A consumer brand wants a small talking robot for children from three years, made for it under contract and sold under its own name. The child speaks to it or presses a button on its chest. It answers with sound, a changing face and short moves across the floor, including turns on the spot.

The character is the selling point: a large head, small arms that the child can move a little, blue eyes and a red smile. The face must look blank when the toy is off. The colours must not wear or lick off.

It lives on hard indoor floors. It will be dropped, pulled by whatever sticks out, and have its wheels turned by hand. Nothing small may come loose. Parents change ordinary household cells; this must need a tool, and the fastener must not get lost.

There are eight buttons: power, music, smile, dance, record, story, back and next.

The maker is a contract toy factory with a toolroom, moulding, decorating and assembly lines. Its suppliers offer metalwork, castings, textiles, rubber, electronics, motors, printing and packaging.

| Target | Limit |
|---|---|
| Volume | 100,000 a year |
| Height x width x depth | 165 x 140 x 90 mm at most |
| Mass with cells | 450 g at most |
| Speed on a hard floor | 0.1 to 0.2 m/s |
| Supply, shared with the brand's other toys | 4.5 V nominal |
| Mean power in play | 2 W |
| Play on one set of cells | 4 hours |
| Abuse, after EN 71-1 and ASTM F963 | 90 N pull along and 67 N across anything a child can grasp; 0.34 N m twist |
| Thumb on a button | 50 N |

---

**What a child does to it**

The toy's own loads are tiny. At my mass estimate of 360 g it weighs 3.5 N. Rolling takes perhaps 0.2 N, and reaching 0.17 m/s in 0.2 s takes 0.3 N more. That is 0.5 N x 0.030 m / 2 = 7.5 mN m at each wheel. The abuse loads are far larger, so they size the arms, neck, axles and gears.

Turning on the spot calls for two wheels with a motor each. One motor with a ratchet steers only while it reverses. Four wheels would scrub in every turn. I use two wheels and a crowned tail roller 33 mm behind the axle. The roller doesn't swivel, so it slides sideways in a turn; acetal on a hard floor allows that. A fin under the belly clears the floor by about 1.5 mm and catches the toy 24.5 mm ahead of the axle when it nods forward.

**Filling 90 mm of depth**

Three cells give 4.5 V. Four hours at 2 W is 8 Wh, or at least 1.8 Ah. AAA cells hold roughly half that. C cells hold plenty, but at about 65 g each they bring the toy to 360 + 3 x 42 = 486 g. AA it is, lying across the back, one above another at a pitch of 15 mm. Their 69 g sits 30.6 mm behind the axle and helps to keep the roller down.

From the front come keys, key board, motors, main board and cells. The motors are flat 130-frame types, 20.1 x 15.1 x 25 mm. End to end across the body, each takes 37 mm with shaft and terminals, so 74 mm together. That fits the width limit, but more than fills the body from side to side where I want its screws. I stand them upright, side by side, which leaves the corners free and costs a crown gear in each train. The back of the battery door ends up at y = 40.3 mm and the hands at -40.4.

**A slow wheel that can be forced**

The motor runs at 6,800 rpm on 4.5 V. A crown stage of 8:24 and spur stages of 10:32 and 10:35 give 33.6:1, which is 0.6 m/s on a 59.8 mm tyre. A fourth stage, 10:36, makes it 121:1, 56 rpm and 0.176 m/s unloaded. With 55% efficiency, 0.6 mN m at the motor gives 0.6 x 121 x 0.55 = 40 mN m at the wheel, over five times the need. Stalled, it is 0.1 N m.

A child's 0.34 N m is another matter. At the last gear's 9 mm pitch radius it is 38 N. On a 4 mm wide, module 0.5 tooth of the 10-tooth pinion, that is about 38 / (4 x 0.5 x 0.25) = 76 MPa; acetal yields near 65. So the last gear drives the axle through 12 face teeth with 45 degree flanks, held shut by a spring of about 13 N. I expect slip at 0.11 to 0.18 N m. A wheel forced by hand then puts at most 40 MPa on that tooth. The lower end is close to the motor's stall torque, but the tyres lose their grip before that.

Gears are moulded acetal; three in each train turn on 2 mm steel pins. Axles are 3 mm headed steel. They run directly in the ABS case: at 56 rpm the surface moves at 0.009 m/s. A 7.2 mm flange on each axle keeps it in the case when the wheel is pulled.

**Arms and neck**

A snapped-in arm that goes in by hand can come out by hand. Instead, each arm has a 10 mm peg with a 5 mm core, trapped in the seam between the body halves. With 67 N across the fingertips, 40.4 mm from the peg, bending is 67 x 40.4 / 92 = 29 MPa. A 19.6 mm long block on the peg's inner end holds the arm in and stops its swing at 10 degrees on roof and floor together. More swing would put the arm on the tyre. A squeezed O-ring gives the friction.

The head is fixed. A push of 67 N at the crest acts 75 mm above the body's roof, so 5 N m. The neck is 30 x 19 mm with 3.2 mm walls, and its flange and a pad under the chin take the roof between them. Two lugs lie under the body's top screws. The neck itself is lightly stressed, but with a plain 1.8 mm floor and 1.6 mm ribs I estimate close to 40 MPa locally in the head, against about 42 for ABS. A cracked head would bare sharp edges and small parts to a child, so the floor round the neck is about 3 mm thick, and the two ribs that carry on the neck's sides are 3.2 mm. Floor and ribs run on from the seam to the face and to the rising back, with draft, so that each shell's core draws out freely. A 44 mm width of this floor with both ribs has a section modulus of 97 mm³, against 51 in the thin form. That leaves 40 x 51 / 97 = 21 MPa. It adds about 2 g and may cause sink marks.

**Face, voice and keys**

Bare coloured lenses would show when unlit. A 1.5 mm smoked polycarbonate visor hides them. Behind it a black baffle carries two blue lenses and a red one, with a light tunnel for each, so that the eyes don't colour the mouth.

The keys fill the chest, so the 36 mm speaker faces a grille in the back of the head. The microphone sits in a rubber boot behind the belly, well away from it.

The eight keys are separate caps. One moulding with eight spring arms would save handling, but Back and Next, for example, have only 1.8 mm between their openings, with no room for a hinge. A silicone mat returns the caps; its carbon pills close the contacts after 0.45 mm of the 1 mm stroke. Two 1.5 mm feet then stop each cap on the board, at 50 / 3.53 = 14 MPa if they share the thumb's load. A beam in the body and a fin on the gear frame back the board.

**Making and closing it**

At 100,000 a year every plastic piece is injection moulded. Shells, wheels, keys and gear case are ABS, coloured in the resin, so no paint can wear off. Shell walls are mostly 1.8 mm, with 1 degree of draft. Body and head split front and rear, with stepped lips and screws from behind. The treads are TPE, stretched over keys on the rims. Axles are cold-headed steel, pins plain steel, and the contact plates stamped. Motors, speaker, microphone, switch, connectors, O-rings and screws are bought.

The gear case is built first, then the head. Keys, mat and key board go into the body front, followed by drive, main board, arms and head. All plugs are reached while this half lies open. Only the two battery leads cross the body's seam, with 100 mm of slack so that the back can lie alongside. Their three-way plug is 6.9 mm wide and can't enter the 4.9 mm mouth of a two-way socket. Motors, speaker and microphone do share the two-way type. A speaker on a motor's socket could take 4.5² / 8 = 2.5 W against its 0.5 W, so sound is tested before any move.

No lead crosses a moving joint. Cells are changed through a door with two tabs and a captive screw.

**Against the brief**

- **Volume:** moulding and bought parts suit 100,000 a year; mould cavities and line times have still to be worked out.
- **Size:** met, at 150 x 127 x 81 mm over crest, ear trims and hands, against 165 x 140 x 90.
- **Mass:** 360 g estimated against 450; to be weighed.
- **Speed:** met by calculation on fresh cells, at about 0.16 m/s loaded. With the cells down to 3 V it falls to about 0.10, right on the lower limit; to be tested there. If it falls short, the last stage needs a slightly lower ratio.
- **Supply:** met, 4.5 V.
- **Mean power of 2 W:** to be measured.
- **Four hours:** not shown. At a mean of 1.35 W the sum just comes out, on a guessed capacity, and is to be tried; probably missed at a constant 2 W. Three cells average about 3.6 V as they run down, so 8 Wh takes 2.2 Ah, and AA alkalines deliver about 1.5 to 2 Ah at this current. That is roughly 3 hours. C cells would last, but break the mass limit. The 2 W is a limit, so the toy's program counts the motors' running time and rests them between moves, to hold the mean to 1.5 Ah x 3.6 V / 4 h = 1.35 W; whether the toy stays lively enough, and a set of cells then lasts the four hours, has to be tried. If either fails, the buyer must be asked about mass or playing time.
- **Pull, push and twist:** to be tested. The arm's peg sees 29 MPa against 42, but the notch at its shoulder isn't worked out and may need a radius in place of its 0.3 mm chamfer. By calculation the head has margin against a push from front or back, at 21 MPa against 42; a sideways push, which bends the two ribs opposite ways, needs its own sum and may call for cross ribs. The ears, the gear covers and the wheels' press fits need pull tests on the first mouldings. That nothing small comes loose stays open until the glued hands, ear trims and crest window, the staked studs, the roller with its pressed pin and the treads are pulled too.
- **Thumb at 50 N:** to be tested. Pressed right over one foot, a cap sees 50 / 1.77 = 28 MPa there, against the 42 that ABS stands; a 1.2 mm foot would see 44 and might flatten a little. The feet's holes in the mat are 2 mm. Record's feet stand 2.3 mm from Story's and Dance's, so each such pair shares one hole; the 0.3 mm of silicone left between two would tear.
- **Drops:** to be tested.
- **Blank face:** to be judged on the first mouldings, since it depends on the visor's tint.
- **Eight buttons, a changing face from three separately lit lenses, turns on the spot, movable arms, moulded-in colour and tool-only cell access:** met by the layout. The caps carry no symbols, so only shape and place tell them apart; symbols sunk into the caps must be added before release.

design.py (build123d, millimetres) builds the pieces and their assembly, and ends with product, the parts list, where each made piece names the folder of its shop programs. Part 1 of 3:

FILE: design.py
"""The face looks toward -y."""

import functools
import math

from build123d import *


# Mouldings and screws
WALL = 1.8
DRAFT = 1
RIB_DRAFT = 0.5
LIP, TONGUE, SEAM_PLAY = 1.2, 0.85, 0.1  # stepped lip of the shells
SCREW, PILOT, SCREW_HOLE, BOSS = 2.3, 1.85, 2.5, 4.6  # tapping screws
SCREW_LONG, SCREW_SHORT, SWITCH_SCREW = 8, 6, (2, 5)
LEAD_IN = 0.3
WELL, WELL_WALL, WELL_FLOOR = 4.8, 1.4, 1.8  # screw wells in the rear shells

# Head. Rows: y, half width, chin, crown, height of the widest line, fullness above and below, share of the face's bow
FACE_R, FACE_Y, FACE_Z = 115, -34, 93  # the face is a sphere with its tip here
HEAD_FRONT = [
    (LIP, 48.3, 71.2, 143, 102, 2.6, 5.5, 0),
    (-8.5, 48, 71.4, 142.4, 102, 2.6, 5.5, 0.2),
    (-17.5, 47.4, 71.6, 140.6, 101.5, 2.65, 5.4, 0.42),
    (-25, 46.3, 71.8, 137.4, 100.5, 2.75, 5.2, 0.65),
    (-30.6, 44.8, 72.2, 133.2, 99, 2.9, 4.9, 0.86),
    (-33.5, 42.6, 73.2, 128.2, 97, 3.1, 4.4, 0.98),
    (-34, 38.5, 76.5, 122.5, 96, 3.2, 4, 0.9),
    (-32.5, 32, 82, 116, 96, 3.2, 3.6, 0),
]
HEAD_REAR = [
    (0, 48.3, 71.2, 143, 102, 2.6, 5.5, 0),
    (8, 47.9, 71.4, 142.3, 102, 2.6, 5.5, 0),
    (15.5, 46.6, 71.9, 140.2, 102, 2.6, 5.1, 0),
    (22.5, 43.8, 73.6, 136.4, 102, 2.6, 4.4, 0),
    (28.3, 39, 77, 131, 102, 2.6, 3.7, 0),
    (32.3, 32.5, 81.6, 125, 102, 2.5, 3.1, 0),
    (34.5, 25, 86.5, 118.5, 102, 2.4, 2.6, 0),
]
HEAD_Z = 102  # height of the ears and the speaker
HEAD_SCREWS = [(-37.5, 83), (37.5, 83), (-26.5, 126), (26.5, 126)]
HEAD_JOINT, HEAD_PILOT = -8, 14.5  # where the wells meet the bosses
BROW = [(-12.5, 146), (-12.5, 136), (-11, 133.3), (-7.8, 131), (7.8, 131), (11, 133.3), (12.5, 136), (12.5, 146)]
TEMPLE = [(29, 131), (35.5, 126.5), (41, 132.5), (32.5, 138)]
TEMPLE_Y, RELIEF = 12, 0.9
EAR_PAD_H, EAR_PAD_CORNER = 28, 2
NECK_WALL, NECK_RIB, NECK_RIB_TOP, NECK_FLOOR_TOP = 3.2, 3.2, 79, 74.2
NECK_W, NECK_D, NECK_CORNER, NECK_FLANGE, NECK_Z0, NECK_Z1 = 30, 19, 3.8, 2.5, 66.2, 69.15
CHIN_PAD, CHIN_Z = (44, 27.6, 1.6), 71.03  # a pad round the neck: it and the flange take the body's roof between them
NECK_LUG = [(13.4, 66.4), (19.2, 63.9), (23.8, 63.9), (23.8, 69.05), (13.4, 69.05)]  # clamped in the body's seam by a top screw

# Face
VISOR = (41.6, 73.9, 126, 96, 3.2, 4.2)  # half width, bottom, top, widest line, fullness above and below
VISOR_T, BAFFLE_T, FLOOR_T, FACE_GAP = 1.5, 1.2, 1.3, 0.05
VISOR_BEVEL = (1, 0.6)  # width and depth
VISOR_PEGS = [(-39.8, 91), (39.8, 91), (-37.6, 112), (37.6, 112)]
PEG, STAKE_D, STAKE_H, STAKE_Y = 2.2, 3.6, 0.9, -20.5
FACE_WINDOW = (62, 39, 99)  # width, height, middle
EYE_X, EYE_Z, EYE_BREAK = 20, 103.8, 1.8
EYE_RING, EYE_BAND, PUPIL = (7.6, 11.3), 2, (4.1, 6.1)
MOUTH_W, MOUTH_TIP, MOUTH_TOP, MOUTH_LOW = 16.6, 87.6, 86, 82.6
MOUTH_ROOM = (19, 7.4, 85.1)  # width, height, middle
LENS_T, LENS_RIM, TUNNEL_WALL = 1.1, 1, 1.1
LAMP_BOARD, LAMP_Y, LAMP_Z, LAMP_T = (58, 36), -18.5, 99, 1.2
LAMP_SCREWS = [(0, 112), (0, 95)]

# Crest
CREST_W, CREST_D, CREST_TOP, CREST_R, CREST_BOW = 35, 26.6, 150, 22, 55
CREST_FLANGE, CREST_Z0, CREST_Z1, CREST_WALL = 2.2, 133.6, 135, 1.5
CREST_WINDOW, CREST_WINDOW_Z, CREST_BEZEL = (6.4, 2.4), 143.4, (13, 4)

# Ears
EAR_PAD, EAR_X0, EAR_X1, EAR_R, EAR_CORNER, EAR_D, EAR_EDGE, EAR_WALL = 48.8, 48.9, 61.2, 28, 4.6, 13, 2.2, 1.5
STEM_D, STEM_H, STEM_X0, STEM_X1, STEM_FLANGE, STEM_WALL = 7, 14, 43, 45.8, 1.8, 2.6
TRIM_X0, TRIM_X1, TRIM_T, TRIM_BAND, TRIM_EYE_X, TRIM_EYE_Z = 50.6, 58.4, 1.3, 6.4, 54.3, 8
TRIM_TAIL_Y0, TRIM_TAIL_Y1, TRIM_TAIL_H, TRIM_PEG = 7, 13, 16.6, 2
TRIM_BLOCK = (4, 5.4, 0.5)  # on the tail plate: length, height, and how far it stands out

# Speaker
SPEAKER_D = 36  # outside diameter
SPEAKER_H = 5.5  # depth over all
SPEAKER_RIM = 2.4  # width of the gasket on the rim
SPEAKER_RIM_H = 0.7  # gasket thickness
SPEAKER_TRAY = 3  # basket depth, rim to floor
SPEAKER_FLOOR = 29  # diameter of the basket's floor
SPEAKER_CUP = 16  # magnet cup diameter
SPEAKER_VENT = 3  # vents in the floor
SPEAKER_Y, SPEAKER_LIP, CLAMP_X, CLAMP_T = 27.5, 1.2, 23.2, 1.4
PAD_T, PAD_SQUEEZED, PAD_BORE = 1.5, 1, 29.8  # foam ring in front of the speaker
GRILLE_HOLE, GRILLE_PITCH = 2.6, 4.2

# Body. Rows: z, half width, depth from the seam, crown across the front, fullness of the corners
BODY_Z0, BODY_Z1, BODY_HALF, WAIST_HALF = 3, 71, 37.5, 34.3
BODY_FRONT = [
    (1.5, 35.6, 11.5, 2.6, 13),
    (5, 37.1, 19.2, 3, 14),
    (10.5, BODY_HALF, 25.9, 3.2, 15),
    (18, BODY_HALF, 31, 3.4, 15),
    (26.5, BODY_HALF, 34, 3.8, 15),
    (35.5, BODY_HALF, 35.4, 5, 13),
    (44.5, 37.2, 35.7, 6.4, 9.5),
    (53.5, 36.1, 34.8, 5.8, 6),
    (62.5, 34.5, 32.9, 3.6, 4.2),
    (72.5, WAIST_HALF, 30.2, 2.4, 3.8),
]
BODY_REAR = [(z, half, min(deep - 2, 31), 2, 11) for z, half, deep, _, _ in BODY_FRONT]
BODY_SCREWS_LOW = [(-32.3, 12.5), (32.3, 12.5)]
BODY_SCREWS_HIGH = [(-32.1, 48), (32.1, 48)]
BODY_SCREWS_TOP = [(-21.5, 66.4), (21.5, 66.4)]
BODY_PILOT, TOP_PILOT, LUG_T = 17.5, 11, 1.5
BEAM_Z, BEAM_SHELF_W, BEAM_SHELF_T = 64, 44, 1.5  # a beam under the roof's front edge holds the neck down, and its shelf backs the key board
BIB = [(0, 33.7), (7.3, 35.3), (12.6, 38.5), (17.8, 43.8), (22.2, 49.3), (26.4, 54.8), (31.2, 59.6), (37, 64)]
COLLAR = [(0, 27.6), (9.4, 29), (17.9, 32.7), (25.5, 38.2), (30.9, 44.4), (34.2, 51)]
COLLAR_TOP, COLLAR_BEVEL = [(33.8, 59.5), (31.5, 62)], 1.6
COLLAR_TAB, COLLAR_TAB_H = [(21, 37), (24.2, 33.9), (28.9, 38.5), (26.5, 41.5)], 0.8
COLLAR_H, BIB_T, BIB_Y, BIB_LEDGE, BIB_PLAY = 1, 1.6, -14, 1.8, 0.08
BIB_SCREWS = [(-27.9, 65), (27.9, 65)]
APRON = [(-30.5, 3.6), (-29.5, 8.6), (-26.5, 11), (26.5, 11), (29.5, 8.6), (30.5, 3.6)]
WINGS = [(-13.5, 3.8), (-16, 8), (-16, 13), (-12, 16.2), (12, 16.2), (16, 13), (16, 8), (13.5, 3.8)]
FOOT_W, FOOT_Z0, FOOT_Z1, FOOT_R, FOOT_CORNER, FOOT_TILT, FOOT_BEVEL = 23, 3.7, 20.8, 37, 7, 28, 42
FOOT_GROOVES, FOOT_PANEL, FOOT_AXIS = (14.4, 11.6, 8.8), 15.6, 30
SKID_Y, SKID_Z, SKID_W = -24.5, 1.5, 1.2
STUD_X, STUD_Z, STUD_Y, STUD_D, STUD_H, STUD_RING, STUD_SEAT = 28.2, 23.3, -32.2, 5.4, 1.2, 8, -27.6
MIC_Z, MIC_PORT = 30.8, 2.2
MIC_Y, BOOT_D, BOOT_FLOOR, BOOT_L = -33, 8, 1.3, 3.2
BOOT_BORE, BOOT_SEAT = 5.45, 7.8  # the wall is squeezed by 28% between capsule and socket

# Microphone
ELECTRET_MIC_D = 6  # diameter of the can
ELECTRET_MIC_H = 2.7  # height of the can, without terminals and cloth (0.2)
ELECTRET_MIC_FELT = 4.4  # diameter of the dust cloth
ELECTRET_MIC_PORT = 0.8  # sound hole under the cloth
ELECTRET_MIC_PITCH = 2.2  # between the terminals
ELECTRET_MIC_PAD = 1.3  # solder pad
ELECTRET_MIC_PAD_T = 0.2  # how far the solder stands out behind
ELECTRET_MIC_PIN_D = 0.4  # pin diameter (a capsule without pins: within the solder)
ELECTRET_MIC_PIN_L = 0.2  # how far the pins stand out behind (without pins: the solder's height)

# Keys: the openings of the right half and the middle
KEYS = {
    "Story key": [(7, 53.3), (19.5, 54.4), (16.4, 48), (5.3, 46.6)],
    "Smile key": [(6.7, 65), (23.9, 65), (21.4, 57.2), (6.7, 54.9), (7.5, 60)],
    "Next key": [(0.9, 45.3), (14.2, 45.7), (12, 42.6), (8.2, 39.5), (4.4, 37.6), (0.9, 36.9)],
    "Record key": [(-5.6, 53.3), (5.6, 53.3), (3.9, 46.6), (-3.9, 46.6)],
    "Power key": [(5.2 * math.sin(k * math.pi / 4) * 1.08, 60.2 + 5.7 * math.cos(k * math.pi / 4) * 1.08) for k in range(8)],
}
KEY_TWINS = {"Dance key": "Story key", "Music key": "Smile key", "Back key": "Next key"}
KEY_CENTRES = {"Story key": (11.8, 50.6), "Smile key": (14.6, 60.4), "Next key": (5.4, 42.2), "Record key": (0, 50), "Power key": (0, 60.2)}
KEY_FEET = {"Story key": [(6.6, 50), (17.3, 51)], "Smile key": [(7.9, 60), (21.3, 58.4)], "Next key": [(1.35, 42.2), (12.1, 43.6)], "Record key": [(-4.3, 50), (4.3, 50)], "Power key": [(-4.7, 60.2), (4.7, 60.2)]}
KEY_CORNER, KEY_PLAY, KEY_PROUD, KEY_WALL = 1.5, 0.15, 1.4, 1.15
KEY_Y, KEY_FLANGE, KEY_FLANGE_T, KEY_TRAVEL, PLUNGER, KEY_FOOT, KEY_FOOT_L = -26.2, 0.4, 1, 1, 1.8, 1.5, 0.9
POWER_NIB, NIB_L = [(-0.5, 65.2), (0.5, 65.2), (0.5, 67), (-0.5, 67)], 3
KEY_LEAD_IN = 0.2
GUIDE = [(0, 35.7), (4.8, 36.4), (8.9, 38.5), (12.9, 41.8), (17.5, 47.2), (22.4, 56), (25.4, 66.2), (3.5, 66.2), (0, 67.5)]
MAT_T, DOME_D, DOME_TOP, DOME_WALL, DOME_ROOM, PILL_D, PILL_T = 0.8, 5.4, 3.4, 0.4, 0.65, 2.5, 0.4
DOME_PRELOAD, OVERTRAVEL, VENT = 0.2, 0.55, (0.8, 0.3)  # a key goes on past its contact; the vent is a groove under the mat
KEY_BOARD = [(10, 35.8), (13, 31.3), (19.5, 31.3), (27.4, 41), (27.4, 47), (26, 59.2), (23, 60.8), (23, 65.5)]
KEY_BOARD_SCREWS = [(-16.3, 34.5), (16.3, 34.5), (-23.6, 43.3), (23.6, 43.3)]
KEY_BOARD_T, BOARD_PLAY = 1.2, 0.05  # a board's gap to the ribs that back it
RIBBON_AT = (24.2, 53)  # the ribbon's joints stand beside the keys
KEY_BOARD_Y = KEY_Y + KEY_FLANGE_T + KEY_FOOT_L + KEY_TRAVEL
KEY_BOARD_BACK = KEY_BOARD_Y + KEY_BOARD_T
MAT_Y = KEY_BOARD_Y - MAT_T

# Arms. Outline about the arm's axis: radius, y
ARM_X, ARM_Z, ARM_SWING, ARM_L, SHOULDER_R = 43.8, 66.5, 10, 28, 5.9
ARM = [(5.2, -5.5), (5.2, -8), (5.8, -10.5), (6.2, -13), (5.9, -13.4), (5.9, -14.2), (6.9, -15.4), (7.2, -17), (7.2, -20), (6.8, -20.4), (6.8, -21), (7.1, -21.4), (6.9, -25), (6.3, -ARM_L)]
ARM_STUB, ARM_STUB_X, ARM_COLLAR, ARM_COLLAR_T = 10, 39, 12.2, 0.3
ARM_PEG, ARM_PEG_CORE, ORING_CORD, ORING_SQUEEZED = 10, 5, 1.5, 1.2  # 67 N across the hand bends the peg with 26 MPa
ARM_ROOT_R, ARM_ROOT_X, ARM_ROOT_WALL = 9.8, (25.4, 31.6), 2.3  # the block on the peg's inner end
ARM_WALL = (31.7, 35.3)  # the body's wall at the arm's peg: inside, and the flat pad outside
ARM_SOCKET_X, ARM_SOCKET_H, ARM_SOCKET_WALL = 25.1, 9.2, 1.2  # the block's pocket under the roof
PIVOT_Z = BODY_Z1 - WALL - ARM_SOCKET_H / 2
WRIST_D, WRIST_FLATS, WRIST_L = 9.2, 7.6, 5
HAND = [(4.8, -1), (4.4, -4.5), (2.8, -8.5), (0.6, -12.4), (-5.2, -12.4), (-6, -9.6), (-3.2, -8.7), (-3.2, -5.5), (-5.4, -4), (-5.4, -1)]
THUMB, THUMB_Z0, THUMB_Z1, HAND_H = [(-3.6, -2.5), (-7, -3.5), (-9, -8.2), (-6.9, -9), (-3.6, -5.8)], 1.6, 4, 10.4
THUMB_ROOT, THUMB_ROOT_H = [(-3.7, -2.7), (-6.5, -3.5), (-6.5, -6.4), (-5.2, -7.1), (-3.7, -5.7)], 2  # behind the fingers
KNUCKLES = [(4.55, -5), (3.2, -8), (1.7, -10.9)]

# Wheels
WHEEL_R, TREAD_X, TREAD_W, TREAD_SEAT, TREAD_LIP, TREAD_LIP_R = 29.5, 38.2, 9, 27, 1.2, 23  # the tread as moulded
TREAD_RIBS, TREAD_GROOVE, TREAD_STRETCH, TREAD_KEYS = 110, 0.3, 0.4, 6  # stretched on, it is 59.8 across and passes 0.8 under a lowered arm
RIM_R, WHEEL_W, DISC_R, DISC_T, DISC_DOME = 28.6, 14.6, 23.5, 1.4, 1
HUB_D, DISC_PEG_R = 6.4, 18
AXLE_D, AXLE_X0, AXLE_L, AXLE_BORE = 3, 1.2, 48, 3.15
AXLE_FLANGE, AXLE_FLANGE_X = 7.2, (32.1, 33.1)
AXLE_SEAT, KNURL_L, PRESS = 2.8, 8, 0.025  # the wheel's end is slimmer, so that its knurl passes the bearing; a knurl adds 0.2 to the press

# Drive. Places are (y, z); lengths along the axle are for the +x train.
MODULE, PRESSURE_ANGLE, SHIFT, THINNING, CENTRES_OPEN = 0.5, 20, 0.3, 0.04, 0.05
MOTOR_TEETH, CROWN_TEETH, PINION_TEETH, SECOND_TEETH, THIRD_TEETH, OUTPUT_TEETH = 8, 24, 10, 32, 35, 36
MOTOR_D, MOTOR_FLATS, MOTOR_L, MOTOR_CAP, MOTOR_BOSS, MOTOR_BOSS_H, MOTOR_SHAFT, MOTOR_SHAFT_L, MOTOR_TABS = 20.1, 15.1, 25, 5, 6.1, 1.6, 2, 9, 3  # 130 frame
MOTOR_X, MOTOR_Z, MOTOR_RPM, MOTOR_FLAT = 11.2, 36.5, 6800, 1.7  # the shaft across its flat
MOTOR_PINION_L, PINION_HUB, PINION_HUB_L, PINION_PRESS = 7, 5.2, 3, 0.03  # only the hub grips the shaft; under the teeth the bore is free
CROWN_AT, SECOND_ANGLE = (-10, 23.5), -47
CROWN_X, CROWN_T, CROWN_DEPTH, CROWN_HUB = 14, 1, 1.05, (12, 18)
CROWN_TOOTH = [(5.7, 0.45, 0.22), (7.2, 0.88, 0.13)]  # radius, half width at the root and at the tip
SECOND_X, THIRD_X, OUTPUT_X, GEAR_END = (15.5, 17.5), (18.4, 20.9), (21.5, 25.5), 26.1
PIN_D, PIN_L, PIN_X0, GEAR_BORE, PIN_BOSS = 2, 26, 2.3, 2.1, 4
CLUTCH_TEETH, CLUTCH_RING, CLUTCH_LIFT, CLUTCH_GAP, CLUTCH_FLANGE, CLUTCH_HUB = 12, (4.7, 6.7), 0.6, 0.1, 1.2, 5.6  # face teeth with flanks of 45 degrees
CLUTCH_GRIP = 5  # length of the hub on its knurl
CLUTCH_BORE = 5.85  # the output gear stays free on the hub, which the knurl swells by up to 0.16
COIL_WIRE, COIL_TURNS, COIL_FREE = 0.7, 3.5, 11.6  # 13 N fitted: the clutch slips at about 0.15 N m
CASE = [(-17.75, 61.6), (-17.75, 13.5), (-9, 6.7), (9, 6.7), (17.2, 13.5), (17.2, 29.5), (8, 39.8), (-2.25, 39.8), (-2.25, 61.6)]
CASE_WALL, CASE_WEB, COVER_X, TOWER_X, BEARING_D = 1.4, 1.6, 26.5, 21.4, 6
CUP_D, CUP_X = 8.2, 35.3  # the cover's cup round the clutch spring: bore, and outer end
TIP_ROOM = 0.4  # between the output gear's teeth and the cover's pin bosses
CASE_SCREWS = [(-22.2, 19.5), (2.2, 44.1)]
KEY_FIN, MAIN_FINS = (39, 60), [(42.3, 44.5), (59.5, 62)]  # heights of the frame's fins, which back the key board and the main board

# Battery bay, switch and roller
CELL_D, CELL_L, CELL_Y, CELL_PITCH, BAY_Z = 14.3, 50.3, 30.55, 15, 38.5  # IEC LR6
BAY_L, BAY_H, BAY_Y, BAY_WALL, BAY_END = 55, 45, 23.3, 1.5, 1.5
PIP_D, PIP_H = 2.4, 0.5  # a plate's pip lies 0.6 behind the bay's end: a plus nub of 1 reaches it, a flat minus end does not
PACK_W, PACK_Z0, PACK_Y, PACK_WALL = 58.8, 9.6, 38, 1.6
DOOR_T, DOOR_Z0, DOOR_Z1, DOOR_TAB_X, DOOR_TAB_W, DOOR_TAB_L = 2.3, 13.3, 62.4, 14, 9, 1.6
DOOR_SCREW_X, DOOR_SCREW_Z = -10.5, 65.3
DOOR_SCREW, DOOR_EAR, DOOR_EAR_SUNK, INSERT, KEEPER = (2.5, 8, 5, 2.1), (8, 7.4), 1.6, (3.5, 3), (5, 0.8)  # a captive M2.5 with the head of ISO 7045, its brass insert and its keeper
DOOR_PITCH, DOOR_THREAD, DOOR_WAIST = 0.45, 3, 1.9  # only the tip is threaded
PLATE_T, PLATE_W, PLATE_H, PLATE_SLOT, TAG_W, TAG_L, BARB = 0.4, 10.4, 14.3, 0.5, 3.2, 4.4, 0.24
SPRING_D, SPRING_WIRE, SPRING_TURNS, SPRING_FREE = 4.5, 0.4, 3, 7
SWITCH_X, SWITCH_Z, SWITCH_Y, SWITCH_HOLES, SWITCH_TRAVEL, SWITCH_LEVER, SWITCH_PLATE = 6.6, 65.5, 31.7, 15, 3, 3, 0.5  # SS-12F15 pattern
ROLLER_R, ROLLER_W, ROLLER_Y, CHEEK_T, ROLLER_PIN_L = 4.2, 7, 33, 2.4, 12

# Main board and leads. The board stands on the front half, with its chips toward the gear case and its sockets toward the back.
MAIN_BOARD, MAIN_Y, MAIN_T = [(24.5, 42), (24.5, 52.1), (32.3, 52.1), (32.3, 57.8), (23.2, 57.8), (23.2, 62)], 7, 1.6
MAIN_SCREWS, MAIN_PILOT, MAIN_WEB = [(-29.5, 54.8), (29.5, 54.8)], 19, 3.4  # a web hangs each boss from an arm's socket
PH_PITCH, PH_HOLE, PH_H, PH_PLUG_H = 2, 0.8, 6, 8  # JST PH
SOCKET_ROW = 59.8
SOCKETS = {  # x, z, ways, turn
    "microphone": (-21, 48, 2, -90),
    "speaker": (-12, SOCKET_ROW, 2, 180),
    "right motor": (-4.5, SOCKET_ROW, 2, 180),
    "left motor": (4.5, SOCKET_ROW, 2, 180),
    "lamps": (13.5, SOCKET_ROW, 4, 180),
    "keys": (21, 49, 6, 90),
    "battery": (-4.5, 44.2, 3, 0),  # the third way is empty: it makes the plug too wide for the two-way sockets
}
RESERVOIR_PINS = [(-7, 52.5), (-4.5, 52.5)]  # the electrolytic capacitor stands between the sockets
LAMP_LEADS_Z = 103.5
LEAD, BATTERY_LEAD, LEAD_BEND = 0.8, 1, 3.5  # diameters, and a bend's radius in diameters
GRIP_X, GRIP_Z, GRIP_W, GRIP_H = -17, 35, 4, 3  # a fork behind the bay, which holds the two battery leads

CELL_Z = [BAY_Z + k * CELL_PITCH for k in (1, 0, -1)]
PLATE_X = BAY_L / 2 - PLATE_T
SPRING_FITTED = 2 * PLATE_X - PIP_H - CELL_L
COIL_FITTED = AXLE_FLANGE_X[0] - OUTPUT_X[1]
DOOR_EAR_Y = PACK_Y - DOOR_EAR_SUNK
DOOR_HEAD_Y = PACK_Y + DOOR_T - DOOR_SCREW[3]
INSERT_Y = DOOR_HEAD_Y - DOOR_SCREW[1] + DOOR_THREAD
RATIO = CROWN_TEETH / MOTOR_TEETH * SECOND_TEETH * THIRD_TEETH * OUTPUT_TEETH / PINION_TEETH**3
BAFFLE_R = FACE_R - VISOR_T - FACE_GAP
FLOOR_R = BAFFLE_R - BAFFLE_T - FACE_GAP
SOCKET_Y = MAIN_Y + MAIN_T
REBATE = WALL - TONGUE
CUT, KEEP = Mode.SUBTRACT, Mode.INTERSECT
STANDING = (Align.CENTER, Align.CENTER, Align.MIN)
HANGING = (Align.CENTER, Align.CENTER, Align.MAX)


def across(y):
    """A sketch plane with x and z as its axes; a positive extrusion runs toward the face."""
    return Plane.XZ.offset(-y)


def beside(x):
    """A sketch plane with y and z as its axes."""
    return Plane.YZ.offset(x)


def slope(length, angle=DRAFT):
    return abs(length) * math.tan(math.radians(angle))


def flipped(points):
    return [(-x, z) for x, z in reversed(points)]


def both_sides(half):
    """A symmetric line of points from its right half."""
    return flipped(half[1:] if half[0][0] == 0 else half) + list(half[:-1] if half[-1][0] == 0 else half)


def outline(points, radius=0, grow=0):
    """A polygon with rounded corners, grown all round; radius is one number, or one for each corner."""
    corners, radii = [Vector(p) for p in points], radius if isinstance(radius, list) else [radius] * len(points)
    if sum(a.cross(b).Z for a, b in zip(corners, corners[1:] + corners[:1])) < 0:
        corners, radii = corners[::-1], radii[::-1]
    bends = []
    for k, (corner, r) in enumerate(zip(corners, radii)):
        a, b = (corner - corners[k - 1]).normalized(), (corners[(k + 1) % len(corners)] - corner).normalized()
        turn, out = math.atan2(a.cross(b).Z, a.dot(b)), Vector((a + b).Y, -(a + b).X).normalized()
        corner += out * (grow / math.cos(turn / 2))
        r = max(r + math.copysign(1, turn) * grow, 0.2) if r else 0
        reach = r * math.tan(abs(turn) / 2)
        bends.append((corner - a * reach, corner - out * (math.copysign(r, turn) * (1 / math.cos(turn / 2) - 1)), corner + b * reach) if r else (corner,))
    edges = []
    for k, bend in enumerate(bends):
        edges += [Edge.make_line(bends[k - 1][-1], bend[0]), *([Edge.make_three_point_arc(*bend)] if len(bend) > 1 else [])]
    return Face(Wire(edges))


def tapered(plane, points, length, radius=0, grow=0, draft=DRAFT):
    """An outline drawn out of its plane; it shrinks by the draft as it goes."""
    ends = [plane * outline(points, radius, grow), plane.offset(length) * outline(points, radius, grow - slope(length, draft))]
    return Solid.make_loft([end.outer_wire() for end in ends], ruled=True)


def oblong(u0, u1, v0, v1):
    return [(u0, v0), (u1, v0), (u1, v1), (u0, v1)]


def posts(plane, places, d, length, draft=RIB_DRAFT):
    """Round bosses or holes, d across in the plane; a negative draft widens them as they go."""
    way, far = plane.z_dir * math.copysign(1, length), d / 2 - slope(length, draft)
    starts = [Plane(plane.from_local_coords(p), x_dir=plane.x_dir, z_dir=way) for p in places]
    return [Solid.make_cone(d / 2, far, abs(length), s) if draft else Solid.make_cylinder(d / 2, abs(length), s) for s in starts]


def lead_ins(plane, places, d, way=1):
    """Chamfers for the mouths of holes that run from the plane along its normal (1) or against it (-1)."""
    return posts(plane, places, d + 2 * LEAD_IN, way * (LEAD_IN + 0.1), 45)


def slab(y0, y1):
    """All between two depths."""
    return Solid.make_box(200, y1 - y0, 200, Plane((-100, y0, -20)))


def valley_points(half, grow):
    """Points along a smooth, symmetric U, grown outward."""
    line = Edge.make_spline([Vector(p) for p in both_sides(half)])
    return [line @ (k / 20) + (line % (k / 20)).cross(Vector(0, 0, grow)) for k in range(21)]


def closed(curve, corners):
    """A smooth line through points, closed by straight ones."""
    rest = [curve[-1], *corners, curve[0]]
    return Wire([Edge.make_spline(curve, parameters=list(range(len(curve)))), *(Edge.make_line(a, b) for a, b in zip(rest, rest[1:]))])


def through(face, y0, y1):
    """A sketched face drawn out between two depths."""
    return Solid.extrude(across(y0) * face, (0, y1 - y0, 0))


# ---------------------------------------------------------------- head


def oval(half, low, high, mid, above, below, count=48):
    """Points (x, z) round a full oval, from the chin on."""
    points = []
    for k in range(count):
        c, s = math.sin(2 * math.pi * k / count), -math.cos(2 * math.pi * k / count)
        n, rise = (above, high - mid) if s > 0 else (below, mid - low)
        r = (abs(c) ** n + abs(s) ** n) ** (-1 / n)
        points.append((half * r * c, mid + rise * r * s))
    return points


def loop(points):
    """A smooth closed line as two mirrored halves, which meet at the chin and the crown."""
    half, step = len(points) // 2, lambda k: (points[(k + 1) % len(points)] - points[k - 1]) / 2
    sides = [(points[: half + 1], 0, half), (points[half:] + points[:1], half, 0)]
    return Wire([Edge.make_spline(run, [step(a), step(b)], parameters=list(range(half + 1)), scale=False) for run, a, b in sides])


def faired(rows):
    """Twice as many rows, on a fair curve that leaves the first row straight toward the second."""
    mix = lambda *pairs: tuple(sum(w * row[i] for w, row in pairs) for i in range(len(rows[0])))
    out = [rows[0]]
    for a, b, c in zip(rows, rows[1:], rows[2:]):
        out += [mix((0.5, a), (0.5, b)), mix((0.125, a), (0.75, b), (0.125, c))]
    return [*out, mix((0.5, rows[-2]), (0.5, rows[-1])), rows[-1]]


def oval_face(sizes, grow=0):
    half, low, high, *rest = sizes
    return Face(loop([Vector(p) for p in oval(half + grow, low - grow, high + grow, *rest)]))


@functools.cache
def head_skin(side, grow=0):
    """The front (-1) or rear (1) half of the head as a solid, grown or shrunk all round."""
    sag = lambda x, z: FACE_R - math.sqrt(FACE_R**2 - x**2 - (z - FACE_Z) ** 2)
    rings = [[Vector(x, y + bow * sag(x, z), z) for x, z in oval(*sizes)] for y, *sizes, bow in faired(HEAD_FRONT if side < 0 else HEAD_REAR)]
    wires = []
    for k, ring in enumerate(rings):
        before, after = rings[max(k - 1, 0)], rings[min(k + 1, len(rings) - 1)]
        outs = [(ring[(i + 1) % len(ring)] - ring[i - 1]).cross((after[i] - before[i]) * -side).normalized() for i in range(len(ring))]
        if k == 0:
            outs = [Vector(o.X, 0, o.Z) for o in outs]
        if k == len(rings) - 1:
            outs = [Vector(0, side, 0)] * len(ring)
        wires.append(loop([p + o * grow for p, o in zip(ring, outs)]))
    return Solid.make_loft(wires)


@functools.cache
def face_ball(radius):
    """A ball about the face's centre."""
    return Solid.make_sphere(radius, Plane((0, FACE_Y + FACE_R, FACE_Z), x_dir=(0, 1, 0), z_dir=(0, 0, 1)))


def face_layer(face, outer, inner):
    """What lies behind a sketched face between two radii of the face's ball."""
    return (through(face, FACE_Y - 1, 0) & face_ball(outer)) - face_ball(inner)


def head_openings(side, grow=0):
    """The halves of the crest's opening, the ears' keyholes and the cable way in the neck."""
    crest = CREST_W / 2 + 0.05 + grow
    near, far, mouth = -side * 3, side * (CREST_D / 2 + 0.15 + grow), crest + slope(3 + CREST_D / 2, 0.6)
    crest_hole = tapered(Plane.XY.offset(CREST_Z1 + 1.8), [(-mouth, near), (mouth, near), (crest, far), (-crest, far)], 12, 1.5, draft=0)
    cable_way = neck(side, NECK_Z0 - 2, BODY_Z1 + 3.5, grow - NECK_WALL, 3)
    keyholes = [tapered(across(-side * 3), oblong(x - 3.5, x + 3.5, HEAD_Z - STEM_H / 2, HEAD_Z + STEM_H / 2), -side * (3.15 + STEM_D + grow), grow=0.25 + grow) for x in (-EAR_PAD + 1, EAR_PAD - 1)]
    return [crest_hole, cable_way, *keyholes]


def neck(side, z0, z1, grow=0, past=0):
    """The front or rear half of the neck, or of its opening in the body, which reaches past the seam."""
    half, near, far = NECK_W / 2 + grow, -side * past, side * (NECK_D / 2 + grow)
    plan = [(-half - slope(past), near), (half + slope(past), near), (half - slope(far), far), (slope(far) - half, far)]
    return tapered(Plane.XY.offset(z0), plan, z1 - z0, [0, 0, NECK_CORNER + grow, NECK_CORNER + grow], draft=0)


def head_fittings(side):
    """What both halves carry outside: the neck with its pad and flange, the ears' pads and the temple plates."""
    seam, half, reach = across(0), NECK_W / 2 + NECK_FLANGE, -side * (NECK_D / 2 + NECK_FLANGE)
    with BuildPart() as fittings:
        add([tapered(seam, shape, -side * TEMPLE_Y, 0.8) for shape in (TEMPLE, flipped(TEMPLE))])
        add(head_skin(side, RELIEF), mode=KEEP)
        add([tapered(seam, oblong(*sorted((s * (EAR_PAD - 6), s * EAR_PAD)), HEAD_Z - EAR_PAD_H / 2, HEAD_Z + EAR_PAD_H / 2), -side * (EAR_D - 1.5), EAR_PAD_CORNER) for s in (-1, 1)])
        add(head_skin(side, -WALL / 3), mode=CUT)
        add(neck(side, NECK_Z0 + 0.6, BODY_Z1 + 1.4))
        add(tapered(seam, oblong(-half, half, NECK_Z0, NECK_Z1), reach) & neck(side, NECK_Z0 - 1, BODY_Z1, NECK_FLANGE - 0.1))
        add(tapered(seam, oblong(-CHIN_PAD[0] / 2, CHIN_PAD[0] / 2, CHIN_Z, CHIN_Z + CHIN_PAD[2]), -side * CHIN_PAD[1] / 2, draft=0.6))
    return fittings.part


def crest_rails(side):
    """Two channels under the crown, in which the crest's flanges slide."""
    x0, x1, low, high, t = CREST_W / 2 + 0.4, CREST_W / 2 + CREST_FLANGE + 0.3, CREST_Z0 - 0.12, CREST_Z1 + 0.12, 1.35
    channel = [(x0, low - t), (x1 + t, low - t), (x1 + t, 143), (x1, 143), (x1, high + t), (x0, high + t), (x0, high), (x1, high), (x1, low), (x0, low)]
    return [tapered(across(0), shape, -side * 26, grow=-0.1, draft=-RIB_DRAFT) for shape in (channel, flipped(channel))]


def neck_ribs(side):
    """The neck's side walls run on as ribs over the floor of the head, which is thicker there from the seam to its far end."""
    floor = oblong(-CHIN_PAD[0] / 2, CHIN_PAD[0] / 2, BODY_Z1, NECK_FLOOR_TOP)
    rib = oblong(NECK_W / 2 + 0.4 - NECK_RIB, NECK_W / 2 + 0.4, BODY_Z1, NECK_RIB_TOP)
    return [tapered(across(0), shape, -side * 33, draft=-RIB_DRAFT) for shape in (floor, rib, flipped(rib))]


def wells(places, start, depth):
    """Screw wells of a rear shell, which start at that y: the tubes, and the bores with their screw holes."""
    tubes = posts(across(start), places, WELL + 2 * WELL_WALL, -depth, -RIB_DRAFT)
    return tubes, posts(across(start + WELL_FLOOR), places, WELL, -depth, -RIB_DRAFT) + posts(across(start - 0.1), places, SCREW_HOLE, -3, 0)


def make_head_front():
    width, height, middle = FACE_WINDOW
    with BuildPart() as shell:
        add(head_skin(-1))
        add(slab(0, 3) - through(oval_face(HEAD_FRONT[0][1:-1], -REBATE), -1, 4), mode=CUT)  # leaves the tongue
        add(head_skin(-1, -WALL) & face_ball(FLOOR_R - FLOOR_T), mode=CUT)
        with BuildPart():  # bosses and rails
            add(posts(across(HEAD_JOINT), HEAD_SCREWS, BOSS, 22, -RIB_DRAFT) + posts(across(STAKE_Y), VISOR_PEGS, STAKE_D + 1, 6, 0) + crest_rails(-1) + neck_ribs(-1))
            add(head_skin(-1, -WALL / 2) & face_ball(FLOOR_R - FLOOR_T / 2), mode=KEEP)
        with BuildPart():  # brow plate
            add(tapered(across(-CREST_D / 2 + 1), BROW, 20, 0.8))
            add(head_skin(-1, RELIEF), mode=KEEP)
            add(head_skin(-1, -WALL / 3), mode=CUT)
        add(through(oval_face(VISOR, SEAM_PLAY), FACE_Y - 3, -15) - face_ball(FLOOR_R), mode=CUT)  # the visor's seat
        add([head_fittings(-1), tapered(across(0), NECK_LUG, LUG_T, draft=0), tapered(across(0), flipped(NECK_LUG), LUG_T, draft=0)])
        add(head_openings(-1), mode=CUT)
        with BuildSketch(across(-19)):
            with Locations((0, middle)):
                RectangleRounded(width, height, 3)
            with Locations(VISOR_PEGS):
                Circle(PEG / 2 + 0.1)
        extrude(amount=16, mode=CUT)
        add(posts(across(HEAD_JOINT), HEAD_SCREWS, PILOT, HEAD_PILOT) + posts(across(0), BODY_SCREWS_TOP, SCREW_HOLE, LUG_T, 0), mode=CUT)
    return shell.part


GRILLE = [(0, HEAD_Z)] + [(ring * GRILLE_PITCH * math.cos(math.pi * k / (3 * ring)), HEAD_Z + ring * GRILLE_PITCH * math.sin(math.pi * k / (3 * ring))) for ring in (1, 2, 3) for k in range(6 * ring)]
CLAMP_SCREWS = [(-CLAMP_X, HEAD_Z), (CLAMP_X, HEAD_Z)]
CLAMP_Y = SPEAKER_Y - SPEAKER_LIP


def make_head_rear():
    tubes, bores = wells(HEAD_SCREWS, HEAD_JOINT, 44)
    centre, seam = [(0, HEAD_Z)], HEAD_REAR[0][1:-1]
    with BuildPart() as shell:
        add(head_skin(1))
        add(head_skin(1, -WALL), mode=CUT)
        with BuildPart():  # speaker seat, bosses and rails
            add(posts(across(CLAMP_Y + 0.1), centre, SPEAKER_D + 2.8, -10, -DRAFT))
            add(posts(across(CLAMP_Y), centre, SPEAKER_D + 0.35, -SPEAKER_LIP - PAD_SQUEEZED, DRAFT) + posts(across(CLAMP_Y), centre, SPEAKER_D - 2.4, -12, DRAFT), mode=CUT)
            add(posts(across(CLAMP_Y), CLAMP_SCREWS, BOSS, -10, -RIB_DRAFT) + tubes + crest_rails(1) + neck_ribs(1))
            add(head_skin(1, -WALL / 2) + through(oval_face(seam, -WALL), HEAD_JOINT - 1, 1), mode=KEEP)
        add(head_fittings(1))
        add(through(oval_face(seam, SEAM_PLAY - REBATE) - oval_face(seam, -WALL - 2 * SEAM_PLAY), -1, LIP + SEAM_PLAY), mode=CUT)  # rebate for the tongue
        add(head_openings(1), mode=CUT)
        add(bores + posts(across(CLAMP_Y), CLAMP_SCREWS, PILOT, -6) + posts(across(SPEAKER_Y + 3), GRILLE, GRILLE_HOLE, -6, 0), mode=CUT)
    return shell.part


def on_ball(radius, x, z):
    """The point of the face's ball at that width and height."""
    return x, FACE_Y + FACE_R - math.sqrt(radius**2 - x**2 - (z - FACE_Z) ** 2), z


def visor_bevel():
    """All within the bevel round the visor's rim."""
    (half, low, high, *rest), (width, depth), wires = VISOR, VISOR_BEVEL, []
    for share, end in ((-0.3, -10), (1.3, FACE_Y - 5)):
        grow = -share * width
        rim = [Vector(on_ball(FACE_R - (1 - share) * depth, x, z)) for x, z in oval(half + grow, low - grow, high + grow, *rest)]
        wires += [loop([Vector(p.X, end, p.Z) for p in rim]), loop(rim)][:: 1 if share < 0 else -1]
    return Solid.make_loft(wires, ruled=True)


def visor_body(peg_end):
    with BuildPart() as visor:
        add(face_layer(oval_face(VISOR), FACE_R, FACE_R - VISOR_T))
        add(visor_bevel(), mode=KEEP)
        with BuildPart():
            add(posts(across(STAKE_Y - 10), VISOR_PEGS, PEG + slope(20, 0.6), STAKE_Y - 10 - peg_end, 0.6))
            add(face_ball(FACE_R - VISOR_T / 2), mode=KEEP)
    return visor.part


def make_visor():
    with BuildPart() as visor:
        add(visor_body(STAKE_Y))
        add(posts(across(STAKE_Y), VISOR_PEGS, STAKE_D, -STAKE_H, 0))  # staked heads
    return visor.part


def eye_figure(x, grow=0):
    """The lit faces of one eye: two arcs and the pupil."""
    with BuildSketch() as eye:
        with Locations((x, EYE_Z)):
            Ellipse(EYE_RING[0] + grow, EYE_RING[1] + grow)
            Ellipse(EYE_RING[0] - EYE_BAND - grow, EYE_RING[1] - EYE_BAND - grow, mode=CUT)
            Rectangle(3 * EYE_RING[0], EYE_BREAK - 2 * grow, mode=CUT)
            Ellipse(PUPIL[0] + grow, PUPIL[1] + grow)
    return eye.faces()


def mouth_figure(grow=0):
    x = MOUTH_W / 2 + grow
    with BuildSketch() as mouth:
        with BuildLine():
            top = ThreePointArc((-x, MOUTH_TIP + grow), (0, MOUTH_TOP + grow), (x, MOUTH_TIP + grow))
            low = ThreePointArc((-x, MOUTH_TIP - 1 - 2 * grow), (0, MOUTH_LOW - grow), (x, MOUTH_TIP - 1 - 2 * grow))
            Line(top @ 0, low @ 0)
            Line(top @ 1, low @ 1)
        make_face()
    return mouth.faces()


def eye_room(x, grow=0):
    return Face(Wire.make_ellipse(EYE_RING[0] + LENS_RIM + grow, EYE_RING[1] + LENS_RIM + grow, Plane((x, EYE_Z, 0))))


def mouth_room(grow=0):
    width, height, middle = MOUTH_ROOM
    return outline(oblong(-width / 2, width / 2, middle - height / 2, middle + height / 2), 2, grow)


def make_light_baffle():
    rooms = [functools.partial(eye_room, -EYE_X), functools.partial(eye_room, EYE_X), mouth_room]
    play, flare = 0.32, slope(14)
    tunnel = lambda room, near, far: Solid.make_loft([(across(LAMP_Y) * room(near)).outer_wire(), (across(LAMP_Y - 14) * room(far)).outer_wire()], ruled=True)
    with BuildPart() as baffle:
        add(face_layer(oval_face(VISOR, -0.1), BAFFLE_R, BAFFLE_R - BAFFLE_T))
        with BuildPart():  # a light tunnel for each lens, and the lamp board's bosses
            add([tunnel(room, play + TUNNEL_WALL, play + TUNNEL_WALL + flare) for room in rooms])
            add([tunnel(room, play, play - flare) for room in rooms], mode=CUT)
            add(posts(across(LAMP_Y), LAMP_SCREWS, BOSS, 14, -RIB_DRAFT))
            add(face_ball(BAFFLE_R - BAFFLE_T / 2), mode=KEEP)
        add([through(f, FACE_Y, -24) for f in [*eye_figure(-EYE_X, 0.08), *eye_figure(EYE_X, 0.08), *mouth_figure(0.08)]], mode=CUT)
        add([tapered(across(-20), oblong(*sorted((x - math.copysign(PEG / 2 + 0.1, x), 1.2 * x)), z - PEG / 2 - 0.1, z + PEG / 2 + 0.1), 12, 1.1, draft=0) for x, z in VISOR_PEGS], mode=CUT)
        add(posts(across(LAMP_Y), LAMP_SCREWS, PILOT, 10.5), mode=CUT)
    return baffle.part


LENS_R = BAFFLE_R - BAFFLE_T - 0.03


def lens(room, figure):
    with BuildPart() as part:
        add(face_layer(room, LENS_R, LENS_R - LENS_T))
        add([face_layer(f, BAFFLE_R - 0.05, LENS_R - LENS_T / 2) for f in figure])
    return part.part


def make_left_eye():
    return lens(eye_room(EYE_X), eye_figure(EYE_X))


def make_right_eye():
    return mirror(make_left_eye(), Plane.YZ)


def make_mouth():
    return lens(mouth_room(), mouth_figure())


def crest_dome(grow=0):
    """The crest's arch, swept on a long bow from front to back."""
    with BuildPart() as dome:
        with BuildSketch(across(0)):
            with Locations((0, CREST_TOP - CREST_R)):
                Circle(CREST_R + grow)
        revolve(axis=Axis((0, 0, CREST_TOP - CREST_BOW), (1, 0, 0)))
    return dome.part


CREST_PLAN = oblong(-CREST_W / 2, CREST_W / 2, -CREST_D / 2, CREST_D / 2)
CREST_FACE = -CREST_D / 2 + slope(CREST_WINDOW_Z - CREST_Z0)


def make_crest():
    base, flange, low = Plane.XY.offset(CREST_Z0), CREST_W / 2 + CREST_FLANGE, CREST_WINDOW_Z - CREST_BEZEL[1] / 2
    with BuildPart() as crest:
        add(tapered(base, CREST_PLAN, 17, 1.5))
        add(crest_dome(), mode=KEEP)
        fillet([e for e in crest.edges() if e.bounding_box().min.Z > CREST_Z1 + 2], 0.6)
        add(tapered(base, oblong(-flange, flange, -CREST_D / 2 + 2.5, CREST_D / 2 - 2.5), CREST_Z1 - CREST_Z0, 1, draft=0))
        add(tapered(base, CREST_PLAN, 17, 2, -CREST_WALL) & crest_dome(-CREST_WALL), mode=CUT)
        with BuildSketch(across(CREST_FACE + 0.4)):  # the arched groove
            with Locations((0, CREST_TOP - CREST_R - 2.9)):
                Circle(CREST_R)
                Circle(CREST_R - 0.7, mode=CUT)
            with Locations((0, CREST_TOP)):
                Rectangle(25, 2 * (CREST_TOP - low), mode=KEEP)
        extrude(amount=2, mode=CUT)
        add(tapered(across(CREST_FACE + 0.5), [(-CREST_BEZEL[0] / 2, low), (CREST_BEZEL[0] / 2, low), (CREST_BEZEL[0] / 2 - 2.2, low + CREST_BEZEL[1]), (2.2 - CREST_BEZEL[0] / 2, low + CREST_BEZEL[1])], 1, [0.4, 0.4, 2.5, 2.5], draft=0))
        with BuildSketch(across(CREST_FACE + 3)):
            with Locations((0, CREST_WINDOW_Z)):
                RectangleRounded(CREST_WINDOW[0] + 0.2, CREST_WINDOW[1] + 0.2, 0.9)
        extrude(amount=5, mode=CUT)
    return crest.part


def make_crest_window():
    """Its flange lies on z = 0, inside the crest's front wall."""
    with BuildPart() as window:
        with BuildSketch():
            RectangleRounded(CREST_WINDOW[0] + 2.4, CREST_WINDOW[1] + 2, 1)
        extrude(amount=-1.1)
        with BuildSketch():
            RectangleRounded(*CREST_WINDOW, 0.8)
        extrude(amount=CREST_WALL + 0.7)
    return window.part


def pod_outline(grow=0):
    """The ear pod from the front, about the ear's middle height."""
    with BuildSketch() as pod:
        with Locations((EAR_X1 - EAR_R, 0)):
            Circle(EAR_R + grow)
        with Locations((EAR_X0 - grow, 0)):
            Rectangle(40, 80, align=(Align.MIN, Align.CENTER), mode=KEEP)
        fillet([v for v in pod.vertices() if abs(v.Y) > 1], EAR_CORNER + grow)
    return pod.face()


TRIM_PEGS = [(TRIM_EYE_X, -TRIM_EYE_Z), (TRIM_EYE_X, TRIM_EYE_Z)]
POD_PIN = (TRIM_EYE_X - 0.5, 13)

def make_ear_half():
    """The front half of the +x pod; turned over, it is the rear half."""
    seam, pin = across(0), lambda s: [(POD_PIN[0], s * POD_PIN[1])]
    with BuildPart() as half:
        extrude(seam * pod_outline(), EAR_D, dir=(0, -1, 0), taper=DRAFT)
        fillet(half.faces().sort_by(Axis.Y)[0].edges(), EAR_EDGE)
        with BuildPart(mode=CUT) as room:
            extrude(seam * pod_outline(-EAR_WALL), EAR_D - EAR_WALL, dir=(0, -1, 0), taper=DRAFT)
            fillet(room.faces().sort_by(Axis.Y)[0].edges(), EAR_EDGE - EAR_WALL)
            add([tapered(seam, oblong(POD_PIN[0] - 1.7, POD_PIN[0] + 1.7, *sorted((s * (POD_PIN[1] - 1.7), s * 16))), EAR_D, 1.2, draft=-RIB_DRAFT) for s in (-1, 1)], mode=CUT)
        add(tapered(seam, oblong(STEM_X0 + 0.5, EAR_X0 + 1.2, -STEM_H / 2, STEM_H / 2), STEM_D))  # keyed stem
        add(tapered(seam, oblong(STEM_X0, STEM_X1, -STEM_H / 2 - STEM_FLANGE, STEM_H / 2 + STEM_FLANGE), STEM_D + STEM_FLANGE, 0.4))
        add(tapered(seam, oblong(STEM_X0 - 4, EAR_X0 + 6, -STEM_H / 2, STEM_H / 2), STEM_D - STEM_WALL, 1, -STEM_WALL), mode=CUT)
        add(posts(across(-1), pin(1), 1.5, -3, 0))  # locating pin and its socket
        add(posts(seam, pin(-1), 1.64, 6) + posts(across(-EAR_D + 3), TRIM_PEGS, TRIM_PEG + 0.2, 4, 0), mode=CUT)
    return half.part


def make_ear_trim():
    front, side, band = -EAR_D - TRIM_T, EAR_X1 + 0.05, TRIM_BAND / 2
    run, tail, (block_l, block_h, block_out) = TRIM_TAIL_Y1 - front, 1.95, TRIM_BLOCK
    with BuildPart() as trim:
        with BuildSketch(Plane.XY.offset(-band - 1)):  # the band round the pod
            add(outline([(EAR_X0 + 0.5, front + 0.3), (side + 1.1, front + 0.3), (side + 1.1 + slope(run), TRIM_TAIL_Y1), (side + slope(run, 0.6), TRIM_TAIL_Y1), (side, -EAR_D), (EAR_X0 + 0.5, -EAR_D)], [0, EAR_EDGE + 1, 0, 0, EAR_EDGE, 0]))
        extrude(amount=TRIM_BAND + 2)
        add(tapered(across(front), oblong(EAR_X0 - 1, EAR_X1 + 5, -band, band), -run - 1, draft=-0.6), mode=KEEP)
        with BuildSketch(across(TRIM_TAIL_Y0)):  # its tail plate
            with Locations((EAR_X1 - EAR_R, 0)):
                Circle(EAR_R + tail)
                Circle(EAR_R + 0.02, mode=CUT)
            with Locations((EAR_X1, 0)):
                Rectangle(0.8, TRIM_BAND + 1.2, mode=CUT)
                Rectangle(10, TRIM_TAIL_H, mode=KEEP)
        extrude(amount=TRIM_TAIL_Y0 - TRIM_TAIL_Y1 - 0.4, taper=DRAFT)
        add(tapered(across(TRIM_TAIL_Y0), oblong(side + 1, EAR_X1 + tail + block_out, -block_h / 2, block_h / 2), -block_l, 0.4))
        with BuildSketch(across(-EAR_D)) as plate:
            with Locations((TRIM_X1 - 25.2, 0)):
                Circle(25.2)
            with Locations((TRIM_X0 + 60, 0)):
                Circle(60, mode=KEEP)
            fillet([v for v in plate.vertices() if abs(v.Y) > 1], 2.2)
        extrude(amount=TRIM_T)
        add(posts(across(front), [(TRIM_EYE_X + 0.3, 0)], 6.4, 1, 10) + posts(across(front), TRIM_PEGS, 5.4, 0.5, 10) + posts(across(-EAR_D), TRIM_PEGS, TRIM_PEG, -2.4, 0))
        add(posts(across(front + 0.1), TRIM_PEGS, 4, 1, 0) + posts(across(front + 0.3), [(TRIM_EYE_X + 0.3, 0)], 2.8, 2, -12), mode=CUT)
    return trim.part


def make_speaker_clamp():
    with BuildPart() as clamp:
        with BuildSketch():
            Circle(SPEAKER_D / 2 + 1.5)
            SlotCenterToCenter(2 * CLAMP_X, 6.4)
            Circle(SPEAKER_D / 2 - 2.1, mode=CUT)
            with GridLocations(2 * CLAMP_X, 0, 2, 1):
                Circle(SCREW_HOLE / 2, mode=CUT)
        extrude(amount=CLAMP_T)
    return clamp.part


def make_speaker_pad():
    with BuildPart() as pad:
        with BuildSketch():
            Circle(SPEAKER_D / 2)
            Circle(PAD_BORE / 2, mode=CUT)
        extrude(amount=PAD_T)
    return pad.part

# ---------------------------------------------------------------- body


def body_wedge(y0, y1, grow=0):
    """The drafted roof and floor of a body half, from its seam at y0 outward."""
    low, high, lean = BODY_Z0 - grow, BODY_Z1 + grow, lambda y: slope(y) * math.copysign(1, y * y1)
    return Solid.extrude(beside(-50) * outline([(y0, low + lean(y0)), (y1, low + lean(y1)), (y1, high - lean(y1)), (y0, high - lean(y0))]), (100, 0, 0))


@functools.cache
def body_loft(side, grow=0):
    """The wall of the front (-1) or rear (1) half, a little too tall and deep."""
    rows, wires, past = BODY_FRONT if side < 0 else BODY_REAR, [], 3
    for k, (z, half, deep, crown, n) in enumerate(rows):
        before, after = rows[max(k - 1, 0)], rows[min(k + 1, len(rows) - 1)]
        lean = math.atan2(after[2] - before[2], after[0] - before[0])
        z, half, deep = z - grow * math.sin(lean), half + grow, deep + grow * math.cos(lean)
        points = []
        for i in range(49):
            c, s = math.cos(math.pi * i / 48), abs(math.sin(math.pi * i / 48))
            r = (abs(c) ** n + s**n) ** (-1 / n)
            y = (deep + past - crown * (r * c) ** 2) * r * s - past
            points.append(Vector((half - math.tan(math.radians(DRAFT)) * y) * r * c, side * y, z))
        wires.append(Wire([Edge.make_spline(points, parameters=list(range(49))), Edge.make_line(points[-1], points[0])]))
    return Solid.make_loft(wires)


@functools.cache
def body_skin(side, grow=0):
    return (body_loft(side, grow) & body_wedge(LIP if side < 0 else 0, side * 45, grow)).solid()


def seam_line(grow):
    """A prism over the body's outline at the seam."""
    rim = body_skin(1, grow).faces().sort_by(Axis.Y)[0]
    return Solid.extrude(rim.moved(Location((0, -1, 0))), (0, 1 + LIP + SEAM_PLAY, 0))


def body_openings(side, grow=0):
    """Half seats in the seam for the neck, the arms and the axle bearings."""
    seats = [neck(side, BODY_Z1 - WALL - 0.7, BODY_Z1 + 2, 0.15 + grow, 3)]
    for (x0, x1), z, d in ((ARM_WALL, PIVOT_Z, ARM_PEG + 0.2), ((BODY_HALF - WALL, BODY_HALF), WHEEL_R, BEARING_D + 0.2)):
        r = d / 2 + grow
        notch = outline(oblong(*sorted((-side * 8, side * r)), z - r, z + r), r - 0.01)
        seats += [Solid.extrude(beside(s * (x0 - 0.4)) * notch, (s * (x1 - x0 + 2), 0, 0)) for s in (-1, 1)]
    return seats


def arm_pads(side):
    """Flat half seats for the shoulders' O-rings."""
    pads = [posts(beside(s * ARM_WALL[1]), [(0, PIVOT_Z)], ARM_COLLAR + 0.2, -s * 1.8, -10)[0] for s in (-1, 1)]
    return [pad & body_wedge(0, side * 45) for pad in pads]


def arm_sockets(side):
    """A box in each upper corner, in which an arm's block lies."""
    box = oblong(ARM_SOCKET_X - ARM_SOCKET_WALL, BODY_HALF + 1, PIVOT_Z - ARM_SOCKET_H / 2 - ARM_SOCKET_WALL, BODY_Z1)
    return [tapered(across(0), shape, -side * PACK_Y, 1, draft=-RIB_DRAFT) for shape in (box, flipped(box))]


def arm_pockets(end):
    """The hollows of those boxes, from the seam to that y. Their floor rises as the roof falls."""
    def section(s, y):
        width, half = (ARM_SOCKET_X + slope(y, RIB_DRAFT), ARM_WALL[0] - slope(y, RIB_DRAFT)), ARM_SOCKET_H / 2 - slope(y)
        return (across(y) * outline(oblong(*sorted(s * x for x in width), PIVOT_Z - half, PIVOT_Z + half + 0.2))).outer_wire()

    return [Solid.make_loft([section(s, 0), section(s, end)], ruled=True) for s in (-1, 1)]


def under_roof(half, y, length):
    """A round-bottomed block about each top screw, which runs into the roof and the arm's socket."""
    x, z = BODY_SCREWS_TOP[1]
    block = oblong(x - half, ARM_SOCKET_X - 0.3, z - half, BODY_Z1)
    return [tapered(across(y), shape, length, radii, draft=-RIB_DRAFT) for shape, radii in ((block, [half, 0, 0, 0]), (flipped(block), [0, 0, 0, half]))]


def bib_outline(grow=0):
    return Face(closed(valley_points(BIB, grow), [Vector(38, 76), Vector(-38, 76)]))


def bib_way(grow, start=BIB_Y, depth=40):
    """The chest panel's outline from behind its edge to the front, widening by a draft."""
    return Solid.make_loft([(across(start - k * depth) * bib_outline(grow + slope(k * depth, 0.55))).outer_wire() for k in (0, 1)], ruled=True)


def on_chest(x, z, grow):
    """The point of the front wall at that width and height, with its normal."""
    return min(body_loft(-1, grow).find_intersection_points(Axis((x, -50, z), (0, 1, 0))), key=lambda hit: hit[0].Y)


def collar():
    """All within the collar's outline; its side leans in where it leaves the wall, which bevels the edge."""
    wires = []
    for grow, height, end in ((COLLAR_BEVEL / 2, -WALL / 6, -2), (-COLLAR_BEVEL / 2, COLLAR_H + 0.3, -45)):
        edge = [on_chest(p.X, p.Y, height)[0] for p in valley_points(COLLAR, grow)]
        top = [Vector(x, edge[0].Y, z) for x, z in COLLAR_TOP + flipped(COLLAR_TOP)]
        flat = closed(*([Vector(p.X, end, p.Z) for p in points] for points in (edge, top)))
        wires += [flat, closed(edge, top)][:: 1 if grow > 0 else -1]
    return Solid.make_loft(wires, ruled=True)


def foot():
    """The ribbed lug under the belly: a block cut to a drum, and bevelled on its top and sides."""
    shape, corners = oblong(-FOOT_W / 2, FOOT_W / 2, FOOT_Z0, FOOT_Z1), [2.6, 2.6, FOOT_CORNER, FOOT_CORNER]
    tilted = Plane((0, -FOOT_R + 2.9, FOOT_Z1), x_dir=(1, 0, 0), z_dir=(0, -math.cos(math.radians(FOOT_TILT)), -math.sin(math.radians(FOOT_TILT))))
    with BuildPart() as lug:
        add(tapered(across(-10), shape, 30, corners, 0.2))
        add(foot_drum(), mode=KEEP)
        add(tapered(tilted.offset(-24), oblong(-FOOT_W / 2, FOOT_W / 2, -40, 0), 28, FOOT_CORNER, slope(24, FOOT_BEVEL), FOOT_BEVEL), mode=KEEP)
    return lug.part


def foot_drum(grow=0):
    return Solid.make_cylinder(FOOT_R + grow, 60, Plane((-30, 0, FOOT_AXIS), x_dir=(0, 1, 0), z_dir=(1, 0, 0)))


def foot_room(grow=0):
    return tapered(across(-8), oblong(-FOOT_W / 2, FOOT_W / 2, FOOT_Z0, FOOT_Z1), 30, [3, 3, FOOT_CORNER, FOOT_CORNER], grow - 2.1) & foot_drum(grow - 2.1)


STUDS = [(-STUD_X, STUD_Z), (STUD_X, STUD_Z)]
BOARD_PIN_Y = MAT_Y + 0.1
